Visit note. The customer builds light vans and buys in the clutch. They need its clamping half: a cover with its pressure plate, delivered set and ready to bolt to the flywheel. They take 50,000 a year, and each may cost us €35 at most.

**Fixed by the van**
- Flat flywheel with six tapped 3/8 in holes, evenly spaced on a 295.3 mm circle, tightened with a socket 20 mm outside.
- Friction disc 264 mm outside and 152 mm inside, 8 mm thick when new and clamped. It may wear by 2 mm. Friction coefficient 0.27.
- Release bearing with a flat face from 44 to 64 mm diameter, in a 100 mm carrier, running on a 35 mm sleeve.
- Room for 350 mm diameter, and 80 mm from the flywheel face.

**What it must do**
- The engine gives 300 N m and runs to 5,000 rpm. The clutch should hold 400 N m at any speed until the disc is worn out.
- The plate must back off by 1.5 mm within 13 mm of bearing travel, for no more than 2.1 kN at the bearing. The linkage has its own stop. If something sticks it can push with 3 kN, and nothing may break.
- Whatever the bearing pushes on must be level within 0.5 mm.
- Ten hill starts in a row, 60 kJ each, must leave the plate below 300 °C.
- Half a million releases without resetting, in a housing full of lining dust and damp.
- Mass 8.5 kg at most, balanced to G16 at 6,000 rpm.

The maker presses sheet steel and casts iron. It has no shot peening and no equipment for presetting springs.

**Design reasoning**

**Clamp load against pedal load**

I start with torque. The disc runs from 76 to 132 mm radius, so its mean friction radius is 106.5 mm. Two faces at a coefficient of 0.27 need 400 / (2 × 0.27 × 0.1065) = 7.0 kN to hold 400 N m. Springs relax as the disc wears, so a new disc needs more.

One diaphragm spring would hold its load better over wear and lose little at speed. But it is worked so hard at the roots of its fingers that it relies on peening and presetting, and this shop does neither. I choose coil springs, which can run at a stress that needs no peening.

Twelve springs of 4 mm wire, 26 mm outside and 52 mm free, with five active coils, give 49 N/mm each. At 38.5 mm long they are squeezed 13.5 mm: 12 × 49 × 13.5 = 7.9 kN, or about 455 N m. At 13 mm of bearing travel each carries 785 N, and the wire sees 8 × 785 × 22 / (π × 4³) = 690 MPa, curvature not counted. Nine of the same springs, sharing the same load, would run at about 920 MPa, which is too much for unpeened wire. The twelve stand in three groups of four, and the gaps between the groups are free for the release gear.

The depth of the cover follows: 8 mm of disc, 15.5 of plate, 38.5 of spring and 4 of sheet make 66 mm.

**Drawing the plate back without sliding**

At full release the springs push with 9.4 kN. A limit of 2.1 kN at the bearing asks for a lever ratio above 4.5. Lifting 1.5 mm, plus about 0.4 mm that I expect the parts to give, within 13 mm allows at most 6.8. I settle on about 5.2. There are three levers, because three tips always all touch a flat bearing.

A forged lever on needle rollers would work, but €35 won't pay for 150,000 of them a year. I press the levers from 3 mm sheet as channels, open toward the flywheel. Each lies with a round socket over a loose 8 mm pin, and the pin lies in the eye of an eyebolt that hangs from the cover. The eye has a 1.5 mm flat. From worn disc to full release the lever turns about 20°, and the pin rolls along this flat instead of rubbing.

The outer end of the lever also moves radially as it swings, while the plate moves straight. If the lever bore directly on the plate, it would slide there under 3 kN. A short strut between the lever and a hook on the plate takes up the difference by leaning, always less than 9°.

If something sticks and the bearing pushes with 3 kN, each tip takes 1 kN, each strut 5.3 kN and each pin 6.3 kN. The pin then bends at about 370 MPa; a 6 mm pin would see almost 900. The lever reaches about 480 MPa at its flange edges beside the pin, more than soft pressing sheet would stand. Levers and struts are therefore 16MnCr5, case-hardened, which the rolling contacts need anyway. The pin is hardened C45, and the eyebolt is 23MnB4, quenched and tempered.

The tip carries a raised pad of 13 mm radius. It keeps a rounded surface under the bearing through the whole swing. It also lifts the bearing's carrier clear of the arm, which slopes down toward the tip at full release.

**Heat and drive**

Ten hill starts put about 300 kJ into the plate, if the flywheel takes the other half. The plate's ring has about 3.7 kg of iron, so it warms by 300 / (3.7 × 0.5) = 160 K, to about 240 °C from a housing at 80 °C. A 10 mm plate would pass 300 °C. Grey iron EN-GJL-250 suits the rubbing face and the foundry. Three 24 mm high arches in the cover's flange let air in and dust out.

The plate must turn with the cover yet slide along the axis. Spring straps would do this without play, but they add straps, rivets and riveting. Three lugs cast on the plate, sliding in windows of the cover, cost only milling and punching. Half of 455 N m on three lugs at about 120 mm radius is 0.63 kN each. The lugs are 25 mm wide in 25.2 mm windows. A hot lug grows by 0.06 mm, so it stays free. The same lugs carry the hooks for the struts.

**Making and setting it**

The cover is 4 mm S355: blanked, drawn, redrawn for its inner ring, restruck at the bolt seats, trimmed, pierced and painted. A cam punches the windows from the side. Behind each bolt the wall is set back for the socket and ironed to 2.8 mm, which leaves the disc 2.3 mm of clearance.

The plate is cast in green sand with a core under each hook, then turned, milled at the lugs and drilled. Eyebolts and nuts are cold formed. Pins are cut from wire, hardened and ground. Struts are blanked, and their working edges are coined. Thrust springs are cold coiled from oil-tempered wire with ground ends; their presetting is outside work. A wire spring presses on each lever so that it doesn't rattle when unloaded.

Moving an eyebolt by 1 mm moves its lever tip by about 6.3 mm. Even with a 1 mm pitch, a nut locked in steps of a sixth of a turn would set the tip in steps of 1 mm, twice what is allowed. So the nuts are plain, and are staked into the thread at any angle.

For assembly, the plate lies face down. Each eyebolt, pin and lever goes in as a unit, sunk a little so that the strut can slide in from the side and lift into its slots. The springs go on their bosses, and the cover, with its wire springs hooked in, is pressed down. The nuts are run on, the levers levelled on a gauge and the nuts staked. Last, the unit is spun, and the cast dimples in the spring bosses are drilled deeper on the heavy side, through the holes over the springs.

**Check against the brief**

- Flywheel and disc: met. Six 9.7 mm holes on 295.3 mm; the disc clears by 2.3 mm and the 20 mm socket by almost 0.5 mm.
- Bearing and sleeve: met. The tips touch the face on a circle of about 50 mm. The carrier passes a 123 mm opening, and the tips stay just over 1 mm from the sleeve, with the pins rolled fully inward.
- Room: met. 314 mm diameter, and 71 mm to the ends of the eyebolts.
- 400 N m at all times: missed. A new disc at rest holds 455 N m. After 2 mm of wear the load is 6.8 kN and the torque 390 N m. The spinning levers also lean toward release. I estimate a loss of 1 kN at 5,000 rpm, which leaves just under 400 N m on a new disc and at worst about 330 on a worn one. That still exceeds the engine's 300. Curing it takes almost a fifth more spring load, and the bearing would then need about 2.3 kN. So before release the springs must become softer, about 28 N/mm each instead of 49, and be squeezed further: 8 kN on a worn disc then grows, over 2 mm of wear and 2.5 mm of lift, to only 8 + 12 × 0.028 × 4.5 = 9.5 kN, and the bearing still needs about 2.0 kN. Such springs take wider coils and pockets, so their room, the wire's stress, the bearing load and the levers' pull at speed must still be checked. The model still has the 49 N/mm springs and their narrower pockets.
- Lift: met by calculation. 2.5 mm at 13 mm of travel, about 2.1 after the parts give; the give is to be tested. The springs keep 8 mm before they close. The eyebolts' lower ends, which guide the plate in three holes, then stay only about 0.5 mm off the bottoms, so the linkage must stop at 13 mm; the customer has yet to confirm that it does.
- Release load: not shown. At 13 mm of travel 9.4 kN over a ratio of 5.0 is 1.9 kN, and I expect friction to bring it to just under 2.0 kN. Springs a twentieth too strong would use up the rest, so their tolerance must be fixed and the load measured.
- 3 kN when stuck: to be tested. The nominal stresses are moderate, but the lever's tight trough beside the pin will see more. That peak and the bending of the cast hooks must be worked out first.
- Level within 0.5 mm: to be proved on the gauge. Each nut must be set within about 28°.
- Hill starts: about 240 °C on average by heat balance; the face will be hotter, so to be tested.
- Half a million releases: missed as drawn. At full release each pin presses with 3.8 kN on a 10 mm line in the softer eye. That is almost 1,900 MPa and will pit it, so the eyes must be case-hardened. The struts press the iron hooks with about 900 MPa, which calls for flatter crowns or hard seats. The thrust springs' wire, at 740 to 880 MPa with curvature, needs a fatigue check, and the bare steel release gear a rust protection. Then all of it is to be tested in dust and damp.
- Mass: met, 7.6 kg.
- Balance: to be tested on every unit. G16 at 6,000 rpm leaves 16 / 628 × 7,600 = about 190 g mm.
- €35: not costed; prices for all parts and the outside presetting are needed before release. Pressed levers, cast lugs without straps, and loose pins and struts without bearings serve it.

design.py (build123d, millimetres) builds the pieces and their assembly, and ends with product, the parts list, where each made piece names the folder of its shop programs. Its other words: bodies: what moves as one, the first standing still; joins: how the copies of a body hold; joints: a tree, each at 0 in the pose drawn; flexible: thin and springy; stops: copies that meet at the end of a range; loops: pins that close a linkage; springs: their two ends; order: each copy with the way it comes from, and how far; show: about six seconds of the product at work; stands: false if it is held, hung or bolted down; mounted: what a wall, door or bench holds; set: formed after fitting; part_of: the larger machine; yearly: how many are made in a year; spec: the ratings, loads, sizes and flows of such a product; turn: leaves its place by turning; aside: pushed off its place meanwhile.

FILE: design.py
"""Coil-spring clutch cover with pressure plate and three release levers, for a 264 mm (10.4 in) disc."""
import math
from functools import cache

from build123d import *


# Layout
LEVER_ANGLES = (90, 210, 330)
GROUP_ANGLES = tuple(a + 60 for a in LEVER_ANGLES)  # a group of four springs lies between two levers
SPRING_CIRCLE_R, SPRING_PITCH = 101, 21.8
EYEBOLT_CIRCLE_R = 92
BOLT_CIRCLE_R, BOLTS, BOLT_HOLE_D = 11.625 * 25.4 / 2, 6, 9.7  # flywheel face: six 3/8 in bolts on 11 5/8 in
DISC_T = 8  # clamped thickness of the friction disc

# Cover
COVER_T, COVER_H = 4, 66
CROWN_R, WALL_SLOPE, CROWN_EDGE = 110.5, 31, 5.5
SKIRT_R, SKIRT_DRAFT, KNEE_R, FOOT_R = 141, 4, 12, 3
FLANGE_R, FLANGE_FLAT, FLANGE_CORNER = 157, 143, 30
POCKET_R, POCKET_DRAFT, POCKET_BLEND = 17.5, 5, 7
SPRING_HOLE_D, COIN_D, COIN_DEPTH = 17, 31, 0.2
RELIEF_R, RELIEF_DRAFT, RELIEF_BLEND, BOLT_SEAT_D = 10.3, 1, 12, 18  # room for a 9/16 in socket, and a flat for a 3/8 in lock washer
RELIEF_T = 2.8  # the wall is ironed thinner behind each bolt, so that the disc turns clear
ARCH_H, ARCH_R, ARCH_FOOT_R = 24, 65, 30
RAMP_Z, RAMP_SLOPE, RAMP_W, RAMP_CROWN, RAMP_CORNER, RAMP_BLEND = 52, 42, 46, 200, 14, 6
RING_Z, RING_R, RING_DRAFT, OPENING_R = 56, 82.5, 6, 61.5
BULGE_R, BULGE_BLEND = 17, 14
SEAT_D, SEAT_DEPTH, SEAT_RUNOUT, SEAT_EDGE = 27, 1.2, 3, 2
WINDOW_W, WINDOW_CORNER = 25.2, 1
WINDOW_LOW, WINDOW_HIGH, WINDOW_FROM, WINDOW_TO = 27.5, 60.5, 105, 137  # punched from the side by a cam, not along the axis
WIRE_HOLE_X, WIRE_HOLE_Y, WIRE_HOLE_D = 63.7, 23.7, 4  # no punch is thinner than the sheet

# Pressure plate
PLATE_BORE_R = 76
PLATE_R, PLATE_T, RIM_T, BACK_R = 132, 15.5, 6, 120
CAST_DRAFT, CAST_FILLET, LUG_STOCK = 1.5, 3, 3
BOSS_D, BOSS_H, BOSS_DRAFT, BOSS_FILLET = 15.5, 6, 3, 1.2
DIMPLE_D, DIMPLE_DEPTH, DRILL_POINT = 11, 1, 140  # cast alike in every boss, as a start for the balancer's drill
LUG_W, LUG_R, LUG_H, LUG_EDGE = 25, 128, 43, 5
CHEEK_Z, CHEEK_SLOPE, CHEEK_R = 18.5, 38, 8  # under the window's reach a lug keeps its cast width
HOOK_TIP, HOOK_BACK, HOOK_Z, HOOK_STOCK = 101, 113, 34.5, 1.5
HOOK_SEAT_X, EAR_SLOT_W, EAR_SLOT_DEPTH = 105.5, 4.5, 3.5
GUIDE_D, GUIDE_DEPTH = 8.5, 9.7
HOLLOW_X, HOLLOW_R, HOLLOW_DEPTH = 82, 30, 2.5

# Release lever, about its pin
LEVER_T = 3
LEVER_TILT = 16  # off the flywheel the levers rest against the cover; they lie in the die at the same slant
LEVER_TIP, TIP_W, LEVER_W, TAPER_END, TAPER_BLEND = -72, 22, 32, -18, 60
LEVER_DRAFT, LEVER_CORNER, WEB_Z = 6, 4, 2
PAD_CREST, PAD_HEEL, PAD_ROOT = (-68.5, 9), (-63, 8), -58
PAD_FALL, PAD_R, HEEL_R, ROOT_R = 18, 13, 5, 2
SLOT_END, SLOT_END_D, SLOT_WAIST, SLOT_W = -52, 13, -27, 16.5
EYE_SLOT_FROM, EYE_SLOT_TO, EYE_SLOT_W, LEDGE_Z = -11, 5, 10.5, -7
SOCKET_D, DIP_SLOPE = 8.25, 25
SOCKET_WRAP = 90 + LEVER_TILT  # the socket's inner wall is upright even at the stop, so a spinning lever can't climb its pin
GROOVE_AT, GROOVE_D, RIDGE_SLOPE, RIDGE_L = (13.5, -5.5), 3.75, 65, 1.5
FLANGE_EDGE = ((LEVER_TIP, 4.5), (-60.5, -2), (-33.5, -7), (-9, -14.2), (14, -11))  # under the cover

# Eyebolt, pin, strut and nut
PIN_Z = 40.6
PIN_D, PIN_L, PIN_CHAMFER = 8, 24, 0.5
THREAD_D, THREAD_PITCH, THREAD_L, EYEBOLT_TOP, TIP_CHAMFER = 10, 1, 18, 30.5, 1  # ISO M10 x 1
STEM_D, PILOT_D, PILOT_END, NECK_R = 9.35, 7.8, -24, 2
EYE_D, EYE_T, EYE_HOLE_D, EYE_FLAT = 16, 10, 8.25, 1.5  # the pin rolls inward on the flat, 0.7 in a release
STRUT_T, STRUT_SPAN, STRUT_W, STRUT_FOOT, STRUT_CROWN = 3, 8.5, 30, 1.75, 5
CROWN_RISE = 0.07  # what the crown adds to the span when the strut leans most
EAR_GAP, EAR_H, STRUT_CORNER = 21, 3.5, 1.5
NUT_AF, NUT_H, NUT_CHAMFER = 17, 3, 20
SLEEVE_D, SLEEVE_L, SLEEVE_LEAD, NUT_HOLE_D = 13, 9, 0.6, 13.4
STAKE_R, STAKE_D, STAKE_DEPTH, BURR_D, BURR_H, NUT_TURN = 6.3, 2.2, 1.3, 3.4, 0.35, 10

# Springs
SPRING_D, SPRING_WIRE, SPRING_COILS, SPRING_FREE = 26, 4, 5, 52  # 49 N/mm
WIRE_D, WIRE_BEND_R, WIRE_TOE, WIRE_SHIFT = 2, 2, 3, 0.6
COIL_X, COIL_R, COIL_TURNS, COIL_PITCH, COIL_PRELOAD = 104, 4.5, 2.5, 2.7, 24
LOOP_UP_DIP, LOOP_R = 5, 4

ON_BASE = (Align.CENTER, Align.CENTER, Align.MIN)
HANGING = (Align.CENTER, Align.CENTER, Align.MAX)


def sin(degrees):
    return math.sin(math.radians(degrees))


def cos(degrees):
    return math.cos(math.radians(degrees))


def tan(degrees):
    return math.tan(math.radians(degrees))


def radius(point):
    return math.hypot(point.X, point.Y)


def creases(part, z_from, z_to, within=FLANGE_R):
    """The sharp edges whose middles lie between two heights."""
    sides = {}
    for face in part.faces():
        for edge in face.edges():
            sides.setdefault(edge, []).append(face)
    near = [e for e, faces in sides.items() if len(faces) == 2 and z_from - 0.01 < (e @ 0.5).Z < z_to + 0.01 and radius(e @ 0.5) < within]
    return [e for e in near if sides[e][0].normal_at(e @ 0.5).get_angle(sides[e][1].normal_at(e @ 0.5)) > 3]


def corner(sketch, point):
    return sketch.vertices().sort_by_distance(point)[0]


LEVER_PLACES = [Rot(0, 0, a) for a in LEVER_ANGLES]
SPRING_PLACES = [Rot(0, 0, a + (k - 1.5) * SPRING_PITCH) * Pos(SPRING_CIRCLE_R, 0) for a in GROUP_ANGLES for k in range(4)]
SEAT_Z = COVER_H - SEAT_DEPTH
PIN_X = EYEBOLT_CIRCLE_R + EYE_FLAT / 2  # with the lever at its stop, the pin lies at the outer end of the flat
THROAT_TOP, HOOK_SEAT_END = HOOK_Z - HOOK_STOCK, HOOK_SEAT_X + EAR_SLOT_W / 2
CHEEK_X = LUG_R - (THROAT_TOP - CHEEK_Z) / tan(CHEEK_SLOPE)
DIE_R = FLANGE_R + 20


def on_lever(x, z, stroke=0):
    """Radius and height of a point of the lever, when this is pressed down by stroke degrees."""
    tilt = LEVER_TILT - stroke
    return PIN_X + x * cos(tilt) + z * sin(tilt), PIN_Z - x * sin(tilt) + z * cos(tilt)


def dip_point(along, above=0):
    """A point over the web's slope, so far up from the trough beside the lever's socket."""
    centre, r = SOCKET_D / 2 + LEVER_T + ROOT_R, ROOT_R - above
    return (-centre * sin(SOCKET_WRAP) - r * sin(DIP_SLOPE) - along * cos(DIP_SLOPE), centre * cos(SOCKET_WRAP) - r * cos(DIP_SLOPE) + along * sin(DIP_SLOPE))


def plate_height(stroke=0):
    """Height of the friction face over the flywheel."""
    x, z = on_lever(*GROOVE_AT, stroke)
    return z + math.sqrt(STRUT_SPAN**2 - (HOOK_SEAT_X - x) ** 2) + CROWN_RISE - HOOK_Z


PLATE_Z = plate_height()
STRUT_X, STRUT_Z = on_lever(*GROOVE_AT)
STRUT_LEAN = math.degrees(math.asin((HOOK_SEAT_X - STRUT_X) / STRUT_SPAN))
SPRING_Z = PLATE_Z + PLATE_T
SPRING_L = COVER_H - COVER_T - SPRING_Z
LOOP_X, LOOP_Z = on_lever(*dip_point(LOOP_UP_DIP, WIRE_D / 2))
LEG_Z = RING_Z - COVER_T - WIRE_D / 2


@cache
def cover_form(inset):
    """All that lies under the cover's outer face (inset 0) or under its inner face (inset COVER_T)."""
    top, flange, base = COVER_H - inset, COVER_T - inset, -5
    crown, skirt = CROWN_R - inset / cos(WALL_SLOPE), SKIRT_R - inset / cos(SKIRT_DRAFT)
    knee_z = (crown + COVER_H * tan(WALL_SLOPE) - skirt - COVER_T * tan(SKIRT_DRAFT)) / (tan(WALL_SLOPE) - tan(SKIRT_DRAFT))
    knee = (crown + (COVER_H - knee_z) * tan(WALL_SLOPE), knee_z)
    with BuildPart() as form:
        # Dish
        with BuildSketch(Plane.XZ) as section:
            Polygon((0, base), (skirt + (COVER_T - base) * tan(SKIRT_DRAFT), base), knee, (crown + inset * tan(WALL_SLOPE), top), (0, top), align=None)
            fillet(corner(section, knee), KNEE_R - inset)
        revolve(axis=Axis.Z)
        # Pockets that centre the springs
        pocket, depth = POCKET_R - inset * tan(45 - POCKET_DRAFT / 2), 25
        with Locations([Pos(0, 0, top) * place * Rot(0, 0, 180) for place in SPRING_PLACES]):
            Cone(pocket + depth * tan(POCKET_DRAFT), pocket, depth, align=HANGING)
        fillet(creases(form.part, top - depth, top - 1), POCKET_BLEND + inset)
        # Ramps in the wall, over the arches
        ramp = Pos(CROWN_R + (COVER_H - RAMP_Z) * tan(WALL_SLOPE), 0, RAMP_Z) * Rot(0, -RAMP_SLOPE, 0) * Pos(0, 0, 4)
        with BuildSketch(*[Plane(Rot(0, 0, a) * ramp) for a in GROUP_ANGLES]) as section:
            with Locations((-RAMP_CROWN, 0)):
                Circle(RAMP_CROWN - inset)
            Rectangle(60, RAMP_W - 2 * inset, mode=Mode.INTERSECT)
            fillet(section.vertices().group_by(Axis.X)[-1], RAMP_CORNER - inset)
        extrude(amount=-RAMP_W)
        # Room for the bolt heads
        relief = RELIEF_R + (RELIEF_T if inset else 0)
        with Locations((0, 0, base)), PolarLocations(BOLT_CIRCLE_R, BOLTS):
            Cone(relief, relief + 40 * tan(RELIEF_DRAFT), 40, align=ON_BASE, mode=Mode.SUBTRACT)
        bolts = [place.position for place in PolarLocations(BOLT_CIRCLE_R, BOLTS)]
        fillet([e for e in creases(form.part, 0, ARCH_H + COVER_T) if min(radius(e @ 0.5 - b) for b in bolts) < 2 * RELIEF_R], RELIEF_BLEND - inset)
        # Flange with three cooling arches
        with Locations((0, 0, flange)):
            Cylinder(DIE_R, 25, align=HANGING)
        rise = math.degrees(math.acos(1 - ARCH_H / (ARCH_R + ARCH_FOOT_R)))
        span = (ARCH_R + ARCH_FOOT_R) * sin(rise)
        with BuildSketch(*[Plane.YZ.rotated((0, 0, a)).offset(SPRING_CIRCLE_R) for a in GROUP_ANGLES]):
            with BuildLine():
                up = JernArc((-span, flange), (1, 0), ARCH_FOOT_R + inset, rise)
                over = JernArc(up @ 1, up % 1, ARCH_R - inset, -2 * rise)
                down = JernArc(over @ 1, over % 1, ARCH_FOOT_R + inset, rise)
                Polyline(down @ 1, (span, base), (-span, base), up @ 0)
            make_face()
        extrude(amount=DIE_R + 5 - SPRING_CIRCLE_R)
        fillet(creases(form.part, ARCH_H + 5, top - 5), RAMP_BLEND + inset)
        fillet(creases(form.part, flange, top - 5, BOLT_CIRCLE_R), FOOT_R + inset)
        # Sunken inner ring, bulging round the nuts
        wall = inset * tan(45 - RING_DRAFT / 2)
        with BuildSketch(Plane.XY.offset(RING_Z - inset).rotated((0, 0, LEVER_ANGLES[0]))) as ring:
            Circle(RING_R + wall)
            with PolarLocations(EYEBOLT_CIRCLE_R, len(LEVER_ANGLES)):
                Circle(BULGE_R - wall, mode=Mode.SUBTRACT)
            fillet([v for v in ring.vertices() if abs(v.Y) > 1 and radius(v) > RING_R - 0.1], BULGE_BLEND + wall)
        extrude(amount=COVER_H - RING_Z + 2, taper=-RING_DRAFT, mode=Mode.SUBTRACT)
        fillet(creases(form.part, top, top), CROWN_EDGE - inset)
        fillet(creases(form.part, RING_Z - inset, RING_Z - inset), FOOT_R + inset)
        # Nut seats
        with BuildSketch(Plane.XY.offset(SEAT_Z - inset)):
            with Locations(LEVER_PLACES), Locations((EYEBOLT_CIRCLE_R - SEAT_RUNOUT / 2, 0)):
                SlotCenterToCenter(SEAT_RUNOUT, SEAT_D + 1.5 * inset)
        extrude(amount=2 * SEAT_DEPTH, mode=Mode.SUBTRACT)
        # Outside only: the seats' rounded lips, and flats coined over the springs and under the bolt heads
        if not inset:
            fillet(creases(form.part, SEAT_Z, SEAT_Z, EYEBOLT_CIRCLE_R - SEAT_D / 2), SEAT_EDGE)
            with Locations((0, 0, top - COIN_DEPTH)), Locations(SPRING_PLACES):
                Cylinder(COIN_D / 2, 1, align=ON_BASE, mode=Mode.SUBTRACT)
            with Locations((0, 0, flange)), PolarLocations(BOLT_CIRCLE_R, BOLTS):
                Cylinder(BOLT_SEAT_D / 2, FOOT_R, align=ON_BASE, mode=Mode.SUBTRACT)
    return form.part


def window_prism(start, end):
    """A window's section, between two radii on +X."""
    with BuildPart() as prism:
        with BuildSketch(Plane.YZ.offset(start)), Locations((0, WINDOW_LOW)):
            RectangleRounded(WINDOW_W, WINDOW_HIGH - WINDOW_LOW, WINDOW_CORNER, align=(Align.CENTER, Align.MIN))
        extrude(amount=end - start)
    return prism.part


def make_cover():
    outside, inside, window = cover_form(0), cover_form(COVER_T), window_prism(WINDOW_FROM, WINDOW_TO)
    with BuildPart() as cover:
        add(outside)
        add(inside, mode=Mode.SUBTRACT)
        # Six-sided flange
        with BuildSketch(Plane.XY.offset(-1)) as outline:
            RegularPolygon(FLANGE_FLAT, BOLTS, major_radius=False)
            Circle(FLANGE_R, mode=Mode.INTERSECT)
            fillet([v for v in outline.vertices() if abs(v.Y) > 1], FLANGE_CORNER)
        extrude(amount=COVER_H + 2, mode=Mode.INTERSECT)
        # Central opening, and holes for bolts, springs, nuts and wire hooks
        with BuildSketch(Plane.XY.offset(-1)):
            Circle(OPENING_R)
            with PolarLocations(BOLT_CIRCLE_R, BOLTS):
                Circle(BOLT_HOLE_D / 2)
            with Locations(SPRING_PLACES):
                Circle(SPRING_HOLE_D / 2)
            with Locations(LEVER_PLACES):
                with Locations((EYEBOLT_CIRCLE_R, 0)):
                    Circle(NUT_HOLE_D / 2)
                with Locations((WIRE_HOLE_X, WIRE_HOLE_Y), (WIRE_HOLE_X, -WIRE_HOLE_Y)):
                    Circle(WIRE_HOLE_D / 2)
        extrude(amount=COVER_H + 2, mode=Mode.SUBTRACT)
        # Windows that drive the plate's lugs
        with Locations(LEVER_PLACES):
            add(window, mode=Mode.SUBTRACT)
    return cover.part


def blind_hole(diameter, depth, draft=0):
    """A blind hole below z = 0, with a drill's point."""
    floor = diameter / 2 - depth * tan(draft)
    with BuildPart() as hole:
        with BuildSketch(Plane.XZ):
            Polygon((0, 0), (0, -depth - floor / tan(DRILL_POINT / 2)), (floor, -depth), (diameter / 2, 0), align=None)
        revolve(axis=Axis.Z)
    return hole.part


def plate_casting(stock=0):
    """The plate before its lugs are milled, with stock on face, rim and bore."""
    lean = tan(CAST_DRAFT) if stock else 0
    rim, bore = PLATE_R + stock, PLATE_BORE_R - stock
    shoulder = RIM_T - stock * (PLATE_T - RIM_T) / (PLATE_R - BACK_R)
    dimple = blind_hole(DIMPLE_D, DIMPLE_DEPTH, 2 * BOSS_DRAFT)
    with BuildPart() as casting:
        with BuildSketch(Plane.XZ):
            Polygon((bore - lean * (PLATE_T + stock), -stock), (rim + lean * (shoulder + stock), -stock), (rim, shoulder), (BACK_R, PLATE_T), (bore, PLATE_T), align=None)
        revolve(axis=Axis.Z)
        # Hollows into which the levers' flanges dip
        with Locations(LEVER_PLACES), Locations((HOLLOW_X, 0, PLATE_T + HOLLOW_R - HOLLOW_DEPTH)), GridLocations(0, LEVER_W, 1, 2):
            Sphere(HOLLOW_R, mode=Mode.SUBTRACT)
        # Lugs
        nose = HOOK_TIP - LUG_STOCK
        with BuildSketch(Plane.XY.offset(RIM_T)) as lugs:
            with Locations(LEVER_PLACES), Locations((nose, 0)):
                Rectangle(PLATE_R - nose, LUG_W + 2 * (LUG_STOCK + 1), align=(Align.MIN, Align.CENTER))
            Circle(LUG_R, mode=Mode.INTERSECT)
            fillet(lugs.vertices(), 2)
        extrude(amount=LUG_H - RIM_T, taper=CAST_DRAFT)
        fillet([e for e in creases(casting.part, RIM_T + 1, PLATE_T) if e.length < 2 * LUG_W and radius(e @ 0.5) > nose], CAST_FILLET)
        # Cored throats, round from the plate's back up to the hook
        throat = THROAT_TOP - PLATE_T
        with BuildSketch(*[Plane.XZ.rotated((0, 0, a)) for a in LEVER_ANGLES]):
            with Locations((HOOK_BACK, PLATE_T)):
                SlotOverall(2 * throat, throat, align=(Align.MAX, Align.MIN))
        extrude(amount=LUG_W, both=True, mode=Mode.SUBTRACT)
        # Spring bosses
        with Locations((0, 0, PLATE_T)), Locations(SPRING_PLACES):
            Cone(BOSS_D / 2, BOSS_D / 2 - BOSS_H * tan(BOSS_DRAFT), BOSS_H, align=ON_BASE)
        fillet(casting.edges(Select.LAST).group_by(Axis.Z)[0], BOSS_FILLET)
        with Locations((0, 0, PLATE_T + BOSS_H)), Locations(SPRING_PLACES):
            add(dimple, mode=Mode.SUBTRACT)
        # Rounded outer edge of the lugs
        edge = LUG_R - (LUG_H - RIM_T) * tan(CAST_DRAFT)
        with BuildSketch(Plane.XZ):
            with Locations((edge - LUG_EDGE, LUG_H - LUG_EDGE)):
                Rectangle(2 * LUG_EDGE, 2 * LUG_EDGE, align=Align.MIN)
                Circle(LUG_EDGE, mode=Mode.SUBTRACT)
        revolve(axis=Axis.Z, mode=Mode.SUBTRACT)
    return casting.part


def make_pressure_plate():
    casting, guide = plate_casting(), blind_hole(GUIDE_D, GUIDE_DEPTH)
    with BuildPart() as plate:
        add(casting)
        # Milled sides of the lugs: level along the hook, then down the outer face, running out in a fillet
        knee = Pos(CHEEK_X, 0, THROAT_TOP)
        with BuildSketch(*[place * knee * Rot(0, slope, 0) * Plane.YZ.location for place in LEVER_PLACES for slope in (0, CHEEK_SLOPE)]):
            with Locations((-LUG_W / 2 - CHEEK_R, CHEEK_R), (LUG_W / 2 + CHEEK_R, CHEEK_R)):
                SlotOverall(4 * CHEEK_R, 2 * CHEEK_R, rotation=90)
        extrude(amount=LUG_H, both=True, mode=Mode.SUBTRACT)
        # Hooks: the nose, a seat for the strut, and two slots for its ears
        with Locations(LEVER_PLACES):
            with Locations((HOOK_TIP, 0, HOOK_Z)):
                Box(LUG_W / 2, 2 * LUG_W, LUG_W, align=(Align.MAX, Align.CENTER, Align.CENTER), mode=Mode.SUBTRACT)
            with Locations((HOOK_SEAT_END, 0, HOOK_Z)):
                Box(LUG_W / 2, 2 * LUG_W, 4 * HOOK_STOCK, align=(Align.MAX, Align.CENTER, Align.MAX), mode=Mode.SUBTRACT)
        with BuildSketch(Plane.XY.offset(THROAT_TOP - 1)):
            with Locations(LEVER_PLACES), Locations((HOOK_SEAT_X, -LUG_W / 2), (HOOK_SEAT_X, LUG_W / 2)):
                SlotOverall(2 * EAR_SLOT_DEPTH, EAR_SLOT_W, rotation=90)
        extrude(amount=LUG_H, mode=Mode.SUBTRACT)
        # Guide holes for the eyebolts
        with Locations(LEVER_PLACES), Locations((EYEBOLT_CIRCLE_R, 0, PLATE_T)):
            add(guide, mode=Mode.SUBTRACT)
    return plate.part


def ridge_point(along, inset):
    """A point on the lever's end ridge, so far beyond the groove and under the upper face."""
    r = GROOVE_D / 2 + inset
    return (GROOVE_AT[0] + r * sin(RIDGE_SLOPE) + along * cos(RIDGE_SLOPE), GROOVE_AT[1] - r * cos(RIDGE_SLOPE) + along * sin(RIDGE_SLOPE))

def lever_form(inset):
    """All that lies under the lever's outer face (inset 0) or under its inner face (inset LEVER_T)."""
    base, nose = -18, LEVER_TIP - 6
    socket, groove = SOCKET_D / 2 + LEVER_T - inset, GROOVE_D / 2 + inset
    fall = math.degrees(math.asin((socket + groove) / math.hypot(*GROOVE_AT)) - math.atan2(GROOVE_AT[1], GROOVE_AT[0]))
    dip = (WEB_Z - dip_point(0)[1]) / sin(DIP_SLOPE)
    # The web, from the tip: pad for the bearing, straight arm, dip, socket for the pin, groove for the strut, ridge
    with BuildLine() as web:
        points = [(nose, PAD_CREST[1] - (PAD_CREST[0] - nose) * tan(PAD_FALL)), PAD_CREST, PAD_HEEL, (PAD_ROOT, WEB_Z), dip_point(dip), dip_point(0)]
        slopes = [math.degrees(math.atan2(b[1] - a[1], b[0] - a[0])) for a, b in zip(points, points[1:])]
        slopes = [slopes[0], *slopes, slopes[-1]]
        points = [Vector(p) + Vector(0, -inset / cos((b - a) / 2)).rotate(Axis.Z, (a + b) / 2) for p, a, b in zip(points, slopes, slopes[1:])]
        Polyline(points)
        for point, r in zip(points[1:], (PAD_R - inset, HEEL_R - inset, ROOT_R + inset, PAD_R - inset)):
            fillet(corner(web, point), r)
        root = JernArc(points[-1], (cos(DIP_SLOPE), -sin(DIP_SLOPE)), ROOT_R + inset, DIP_SLOPE + SOCKET_WRAP)
        arch = JernArc(root @ 1, root % 1, socket, -SOCKET_WRAP - fall)
        drop = Line(arch @ 1, (GROOVE_AT[0] - groove * sin(fall), GROOVE_AT[1] - groove * cos(fall)))
        bed = JernArc(drop @ 1, drop % 1, groove, fall + RIDGE_SLOPE)
        end = ridge_point(RIDGE_L + 12, inset)
        Polyline(bed @ 1, end, (end[0], base), (points[0].X, base), points[0])
    with BuildPart() as form:
        # Tapered, drafted flanges
        with BuildSketch(Plane.XY.offset(base)) as plan:
            spread = (WEB_Z - base) * tan(LEVER_DRAFT) - inset / cos(LEVER_DRAFT)
            wide = LEVER_W / 2 + spread
            narrow = wide - (LEVER_W - TIP_W) / 2 * (TAPER_END - nose + 10) / (TAPER_END - LEVER_TIP)
            Polygon((nose - 10, -narrow), (TAPER_END, -wide), (40, -wide), (40, wide), (TAPER_END, wide), (nose - 10, narrow), align=None)
            fillet(plan.vertices().group_by(Axis.X)[1], TAPER_BLEND - inset)
        extrude(amount=-2 * base, taper=LEVER_DRAFT)
        with BuildSketch(Plane.XZ):
            make_face(web.edges())
        extrude(amount=LEVER_W, both=True, mode=Mode.INTERSECT)
        fillet([e for e in creases(form.part, base + 1, -base) if points[0].X + 0.01 < (e @ 0.5).X < end[0] - 0.01], LEVER_CORNER - inset)
    return form.part


SLOT_OUTLINE = [(SLOT_END + SLOT_END_D / 2, SLOT_END_D / 2), (SLOT_WAIST, SLOT_W / 2), (EYE_SLOT_FROM, EYE_SLOT_W / 2), (EYE_SLOT_TO, EYE_SLOT_W / 2)]


def make_release_lever():
    outside, inside = lever_form(0), lever_form(LEVER_T)
    with BuildPart() as lever:
        with Locations(Rot(0, LEVER_TILT, 0)):
            add(outside)
            add(inside, mode=Mode.SUBTRACT)
        # Trimmed flanges, deepest under the dip
        with BuildSketch(Plane.XZ):
            Polygon(*FLANGE_EDGE, ridge_point(RIDGE_L, LEVER_T + 0.5), ridge_point(RIDGE_L, -1), (0, 20), (LEVER_TIP, 20), rotation=-LEVER_TILT, align=None)
        extrude(amount=LEVER_W, both=True, mode=Mode.INTERSECT)
        # Opening for the eyebolt, blunted where it ends on the slope
        with BuildSketch():
            Polygon(*[(x, -y) for x, y in SLOT_OUTLINE], *SLOT_OUTLINE[::-1], align=None)
            with Locations((SLOT_END + SLOT_END_D / 2, 0)):
                Circle(SLOT_END_D / 2)
        extrude(amount=LEVER_W, both=True, mode=Mode.SUBTRACT)
        with Locations((EYE_SLOT_TO, 0, LEDGE_Z)):
            Box(4 * LEVER_T, EYE_SLOT_W, EYE_D, align=ON_BASE, mode=Mode.SUBTRACT)
    return lever.part


def eye_outline():
    """Three arcs in (r, z), from the pilot round the eye's ball to the stem."""
    lower, upper = (math.degrees(math.acos((d / 2 + NECK_R) / (EYE_D / 2 + NECK_R))) for d in (PILOT_D, STEM_D))
    with BuildLine():
        under = JernArc((PILOT_D / 2, -(EYE_D / 2 + NECK_R) * sin(lower)), (0, 1), NECK_R, -lower)
        ball = JernArc(under @ 1, under % 1, EYE_D / 2, lower + upper)
        over = JernArc(ball @ 1, ball % 1, NECK_R, -upper)
    return under, ball, over


def make_eyebolt():
    eye, thread_from = eye_outline(), EYEBOLT_TOP - THREAD_L
    with BuildPart() as eyebolt:
        with BuildSketch(Plane.XZ):
            with BuildLine():
                add(eye)
                Polyline(eye[-1] @ 1, (STEM_D / 2, thread_from), (THREAD_D / 2, thread_from), (THREAD_D / 2, EYEBOLT_TOP - TIP_CHAMFER),
                         (THREAD_D / 2 - TIP_CHAMFER, EYEBOLT_TOP), (0, EYEBOLT_TOP), (0, PILOT_END), (PILOT_D / 2 - PIN_CHAMFER, PILOT_END),
                         (PILOT_D / 2, PILOT_END + PIN_CHAMFER), eye[0] @ 0)
            make_face()
        revolve(axis=Axis.Z)
        with Locations((0, EYE_T), (0, -EYE_T)):
            Box(EYE_D + 2, EYE_T, EYE_D + 2, mode=Mode.SUBTRACT)
        with BuildSketch(Plane.XZ):
            SlotCenterToCenter(EYE_FLAT, EYE_HOLE_D)
        extrude(amount=EYE_T, both=True, mode=Mode.SUBTRACT)
    return eyebolt.part


def make_floating_pin():
    with BuildPart() as pin:
        Cylinder(PIN_D / 2, PIN_L)
        chamfer(pin.edges().filter_by(GeomType.CIRCLE), PIN_CHAMFER)
    return pin.part


def strut_outline():
    """Corners of the strut: its foot, two ears for the hook's slots, and the crown between them."""
    half = [(STRUT_W / 2, -STRUT_FOOT), (STRUT_W / 2, STRUT_SPAN + EAR_H), (EAR_GAP / 2, STRUT_SPAN + EAR_H), (EAR_GAP / 2, STRUT_SPAN)]
    return half + [(-x, y) for x, y in half[::-1]]


def make_strut():
    with BuildPart() as strut:
        with BuildSketch() as outline:
            Polygon(*strut_outline(), align=None)
            fillet(outline.vertices(), STRUT_CORNER)
        extrude(amount=STRUT_T / 2, both=True)
        # Coined working edges: a round foot for the lever's groove, and a flatter crown that rocks under the hook
        for edge, way, r, length in ((-STRUT_FOOT, -1, STRUT_FOOT, STRUT_W + 2), (STRUT_SPAN, 1, STRUT_CROWN, EAR_GAP - STRUT_CORNER)):
            with BuildSketch(Plane.YZ):
                with Locations((edge, 0)):
                    Rectangle(2 * STRUT_FOOT, 2 * STRUT_T)
                with Locations((edge - way * r, 0)):
                    Circle(r, mode=Mode.SUBTRACT)
            extrude(amount=length / 2, both=True, mode=Mode.SUBTRACT)
    return strut.part


def make_adjusting_nut(staked=True):
    with BuildPart() as nut:
        with BuildSketch():
            RegularPolygon(NUT_AF / 2, 6, major_radius=False)
        extrude(amount=NUT_H)
        Cone(NUT_AF / 2 + NUT_H / tan(NUT_CHAMFER), NUT_AF / 2, NUT_H, align=ON_BASE, mode=Mode.INTERSECT)
        Cylinder(SLEEVE_D / 2, SLEEVE_L, align=HANGING)
        chamfer(nut.edges().sort_by(Axis.Z)[0], SLEEVE_LEAD)
        if staked:  # two punch marks, whose burrs are driven into the eyebolt's thread wherever the nut is set
            with Locations((0, 0, NUT_H)), PolarLocations(STAKE_R, 2, 90 - NUT_TURN):
                Cone(BURR_D / 2, STAKE_D / 2, BURR_H, align=ON_BASE)
                with Locations((0, 0, BURR_H)):
                    Cone(0.2, STAKE_D / 2, STAKE_DEPTH, align=HANGING, mode=Mode.SUBTRACT)
        Hole(THREAD_D / 2)
    return nut.part


def make_thrust_spring():
    with BuildPart() as spring:
        Cylinder(SPRING_D / 2, SPRING_L, align=ON_BASE)
        Hole(SPRING_D / 2 - SPRING_WIRE)
    return spring.part


def wire_sizes():
    """The anti-rattle spring's hook place, the rise and length of its arms, the coils' angle and half the loop's width."""
    reach, lift = COIL_X - LOOP_X, LOOP_Z - (LEG_Z - COIL_R)
    rise = math.degrees(math.atan2(lift, reach) + math.asin(COIL_R / math.hypot(reach, lift)))
    arm = math.sqrt(reach**2 + lift**2 - COIL_R**2) - LOOP_R
    wound = 360 * COIL_TURNS + rise
    return WIRE_HOLE_X - WIRE_SHIFT, rise, arm, wound, WIRE_HOLE_Y + COIL_PITCH * wound / 360


def make_anti_rattle_spring():
    hook, rise, arm, wound, half = wire_sizes()
    toe_z = RING_Z + WIRE_D / 2
    with BuildLine() as path:
        leg = FilletPolyline((hook - WIRE_BEND_R - WIRE_TOE, WIRE_HOLE_Y, toe_z), (hook, WIRE_HOLE_Y, toe_z), (hook, WIRE_HOLE_Y, LEG_Z), (COIL_X, WIRE_HOLE_Y, LEG_Z), radius=WIRE_BEND_R)
        coil, arcs = leg.edges().sort_by(Axis.X)[-1], 30
        for a in (wound * (k + 1) / arcs for k in range(arcs)):
            coil = TangentArc(coil @ 1, (COIL_X + COIL_R * sin(a), WIRE_HOLE_Y + COIL_PITCH * a / 360, LEG_Z - COIL_R + COIL_R * cos(a)), tangent=coil % 1)
        FilletPolyline(coil @ 1, (LOOP_X, half, LOOP_Z), (LOOP_X, 0, LOOP_Z), radius=LOOP_R)
        mirror(about=Plane.XZ)
    with BuildPart() as spring:
        with BuildSketch(Plane(path.wire() @ 0, z_dir=path.wire() % 0)):
            Circle(WIRE_D / 2)
        sweep(path=path.wire())
    return spring.part


if __name__ == "__main__":
    cover, plate, lever, eyebolt = make_cover(), make_pressure_plate(), make_release_lever(), make_eyebolt()
    pin, strut, nut = make_floating_pin(), make_strut(), make_adjusting_nut()
    thrust_spring, anti_rattle_spring = make_thrust_spring(), make_anti_rattle_spring()
    pivot = Pos(PIN_X, 0, PIN_Z)
    assembly = Compound(children=[
        Location((0, 0, 0)) * cover,  # Cover-1
        Location((0, 0, PLATE_Z)) * plate,  # Pressure plate-1
        *[place * pivot * lever for place in LEVER_PLACES],  # Release lever
        *[place * Pos(EYEBOLT_CIRCLE_R, 0, PIN_Z) * eyebolt for place in LEVER_PLACES],  # Eyebolt
        *[place * pivot * Rot(90, 0, 0) * pin for place in LEVER_PLACES],  # Floating pin
        *[place * Pos(STRUT_X, 0, STRUT_Z) * Rot(0, STRUT_LEAN, 0) * Plane.YZ.location * strut for place in LEVER_PLACES],  # Strut
        *[place * Pos(EYEBOLT_CIRCLE_R, 0, SEAT_Z) * Rot(0, 0, NUT_TURN) * nut for place in LEVER_PLACES],  # Adjusting nut
        *[place * Pos(0, 0, SPRING_Z) * thrust_spring for place in SPRING_PLACES],  # Thrust spring
        *[place * anti_rattle_spring for place in LEVER_PLACES],  # Anti-rattle spring
    ])


def at(angle, x, y, z):
    """A point or direction of the lever that stands at this angle."""
    return [round(v, 4) for v in (x * cos(angle) - y * sin(angle), x * sin(angle) + y * cos(angle), z)]


FULL_STROKE = 24.5  # degrees of the levers until the eyebolts bottom in the plate; the car's linkage stops short of it
ENGAGED = next(s / 10 for s in range(300) if plate_height(s / 10) >= DISC_T)
RELEASED = ENGAGED + 10
RELEASE_RATING = 3000
TIP_R, TIP_Z = on_lever(*PAD_CREST)
SAG = EAR_H + 0.1  # before its nut is on, a lever sits so much lower, and the strut's ears pass under the hook
LEVERS = list(enumerate(LEVER_ANGLES, 1))
SPRINGS = [f"Thrust spring-{n}" for n in range(1, len(SPRING_PLACES) + 1)]

product = {
    "name": "Coil-spring clutch cover and pressure plate",
    "yearly": 50000,
    "part_of": "car clutch",
    "stands": False,
    "mounted": ["Cover-1"],  # bolted to the flywheel
    "pieces": {
        "Cover": {"folder": "cover", "material": "structural steel S355", "finish": "#98a2b3 paint"},  # S355MC, a grade for cold forming
        "Pressure plate": {"folder": "pressure_plate", "material": "cast iron", "finish": "cast iron"},  # EN-GJL-250
        "Release lever": {"folder": "release_lever", "material": "case-hardening steel 16MnCr5", "finish": "steel"},
        "Eyebolt": {"folder": "eyebolt", "material": "bolt steel 23MnB4", "finish": "steel",
                    "threads": [{"male": True, "d": THREAD_D, "pitch": THREAD_PITCH, "from": [0, 0, EYEBOLT_TOP], "to": [0, 0, EYEBOLT_TOP - THREAD_L]}]},
        "Floating pin": {"folder": "floating_pin", "material": "steel C45", "finish": "steel"},
        "Strut": {"folder": "strut", "material": "case-hardening steel 16MnCr5", "finish": "steel"},
        "Adjusting nut": {"folder": "adjusting_nut", "material": "bolt steel 23MnB4", "finish": "steel", "set": True,
                          "threads": [{"male": False, "d": THREAD_D, "pitch": THREAD_PITCH, "from": [0, 0, NUT_H], "to": [0, 0, -SLEEVE_L]}]},
        "Thrust spring": {"folder": "thrust_spring", "material": "spring steel", "finish": "blackened steel"},  # oil-tempered wire, ends ground; its maker also presets it
        "Anti-rattle spring": {"folder": "anti_rattle_spring", "material": "spring steel", "finish": "steel", "flexible": True},
    },
    "bodies": {
        "cover": ["Cover-1", *[f"{piece}-{n}" for piece in ("Eyebolt", "Floating pin", "Adjusting nut") for n, _ in LEVERS]],
        "plate": ["Pressure plate-1"],
        **{f"lever {n}": [f"Release lever-{n}"] for n, _ in LEVERS},
        **{f"strut {n}": [f"Strut-{n}"] for n, _ in LEVERS},
    },
    "joins": [[f"Adjusting nut-{n}", f"Eyebolt-{n}", "stake"] for n, _ in LEVERS],
    "joints": [
        *[{"name": f"lever {n}", "type": "hinge", "on": "cover", "moves": f"lever {n}", "at": at(a, PIN_X, 0, PIN_Z), "axis": at(a, 0, -1, 0),
           **({"range": [0, FULL_STROKE]} if n == 1 else {})} for n, a in LEVERS],
        {"name": "lift", "type": "slide", "on": "cover", "moves": "plate", "at": [0, 0, PLATE_Z], "axis": [0, 0, 1]},
        *[{"name": f"strut {n}", "type": "hinge", "on": f"lever {n}", "moves": f"strut {n}", "at": at(a, STRUT_X, 0, STRUT_Z), "axis": at(a, 0, -1, 0)} for n, a in LEVERS],
    ],
    # A strut has no pins: its foot rocks in the lever's groove and its crown under the hook, and its ears stand in the lug's slots
    "loops": [{"between": [f"strut {n}", "plate"], "at": at(a, HOOK_SEAT_X, 0, PLATE_Z + HOOK_Z - CROWN_RISE), "axis": at(a, 0, -1, 0)} for n, a in LEVERS],
    "stops": [
        {"joint": "lever 1", "at": 0, "between": ["Release lever-1", "Cover-1"]},
        {"joint": "lever 1", "at": FULL_STROKE, "between": ["Pressure plate-1", "Eyebolt-1"]},
    ],
    "springs": [
        *[{"copy": name, "from": ["plate", list(place.position + (0, 0, SPRING_Z))], "to": ["cover", list(place.position + (0, 0, SPRING_Z + SPRING_L))]}
          for name, place in zip(SPRINGS, SPRING_PLACES)],
        *[{"copy": f"Anti-rattle spring-{n}", "from": ["cover", at(a, WIRE_HOLE_X, WIRE_HOLE_Y, LEG_Z)], "to": [f"lever {n}", at(a, LOOP_X, LEVER_W / 3, LOOP_Z)]} for n, a in LEVERS],
    ],
    "order": [
        {"put": ["Pressure plate-1"]},
        *[step for n, a in LEVERS for step in (
            {"group": f"lever unit {n}", "steps": [
                {"put": [f"Eyebolt-{n}"]},
                {"put": [f"Floating pin-{n}"], "from": at(a, 0, 1, 0), "travel": 30},
                {"put": [f"Release lever-{n}"], "path": [[0, 0, 2], at(a, 4, 0, 9), [0, 0, 45]]}]},
            {"put": [f"@lever unit {n}"], "turn": {"at": at(a, EYEBOLT_CIRCLE_R, 0, PIN_Z + PILOT_END), "axis": at(a, 0, -1, 0), "angle": 3},
             "path": [[0, 0, 5], at(a, -15, 0, 0), [0, 0, 70]]},
            {"put": [f"Strut-{n}"], "path": [[0, 0, -SAG], at(a, 0, 40, 0), [0, 0, 50]],
             "aside": {f"{piece}-{n}": [0, 0, -SAG] for piece in ("Release lever", "Floating pin", "Eyebolt")}})],
        {"put": SPRINGS, "from": [0, 0, 1], "travel": 60},
        # Each wire hook is tilted through its hole, toe first
        {"group": "cover unit", "steps": [
            {"put": ["Cover-1"]},
            *[{"put": [f"Anti-rattle spring-{n}"], "path": [at(a, 5, 0, 0), [0, 0, -70]]} for n, a in LEVERS]]},
        # A press holds the cover down while the nuts are screwed on; they are set on a gauge and then staked
        {"put": ["@cover unit"], "from": [0, 0, 1], "travel": 80},
        {"put": [f"Adjusting nut-{n}" for n, _ in LEVERS], "from": [0, 0, 1], "travel": 20},
        # Last, each unit is spun on a balancer, and the dimples on its heavy side are drilled deeper through the spring holes
    ],
    "show": [{"move": {"lever 1": stroke}, "seconds": 1.2} for stroke in (ENGAGED, RELEASED, ENGAGED, RELEASED, 0)],
    "spec": {
        "size": [2 * FLANGE_R, 2 * FLANGE_FLAT, None],
        "grams": 7600,
        "mates": [["Cover-1", "PCD 295.3"]],
        # The pedal's linkage pushes the release bearing with 3 kN at most, shared by the three tips
        "loads": [{"on": f"Release lever-{n}", "newtons": RELEASE_RATING / len(LEVERS), "way": [0, 0, -1], "at": at(a, TIP_R, 0, TIP_Z)} for n, a in LEVERS],
        "work": [{"drive": "lever 1", "by": "foot", "out": "lift", "travel": round(plate_height(FULL_STROKE) - PLATE_Z, 1), "rated": -RELEASE_RATING * PAD_CREST[0]}],
    },
}
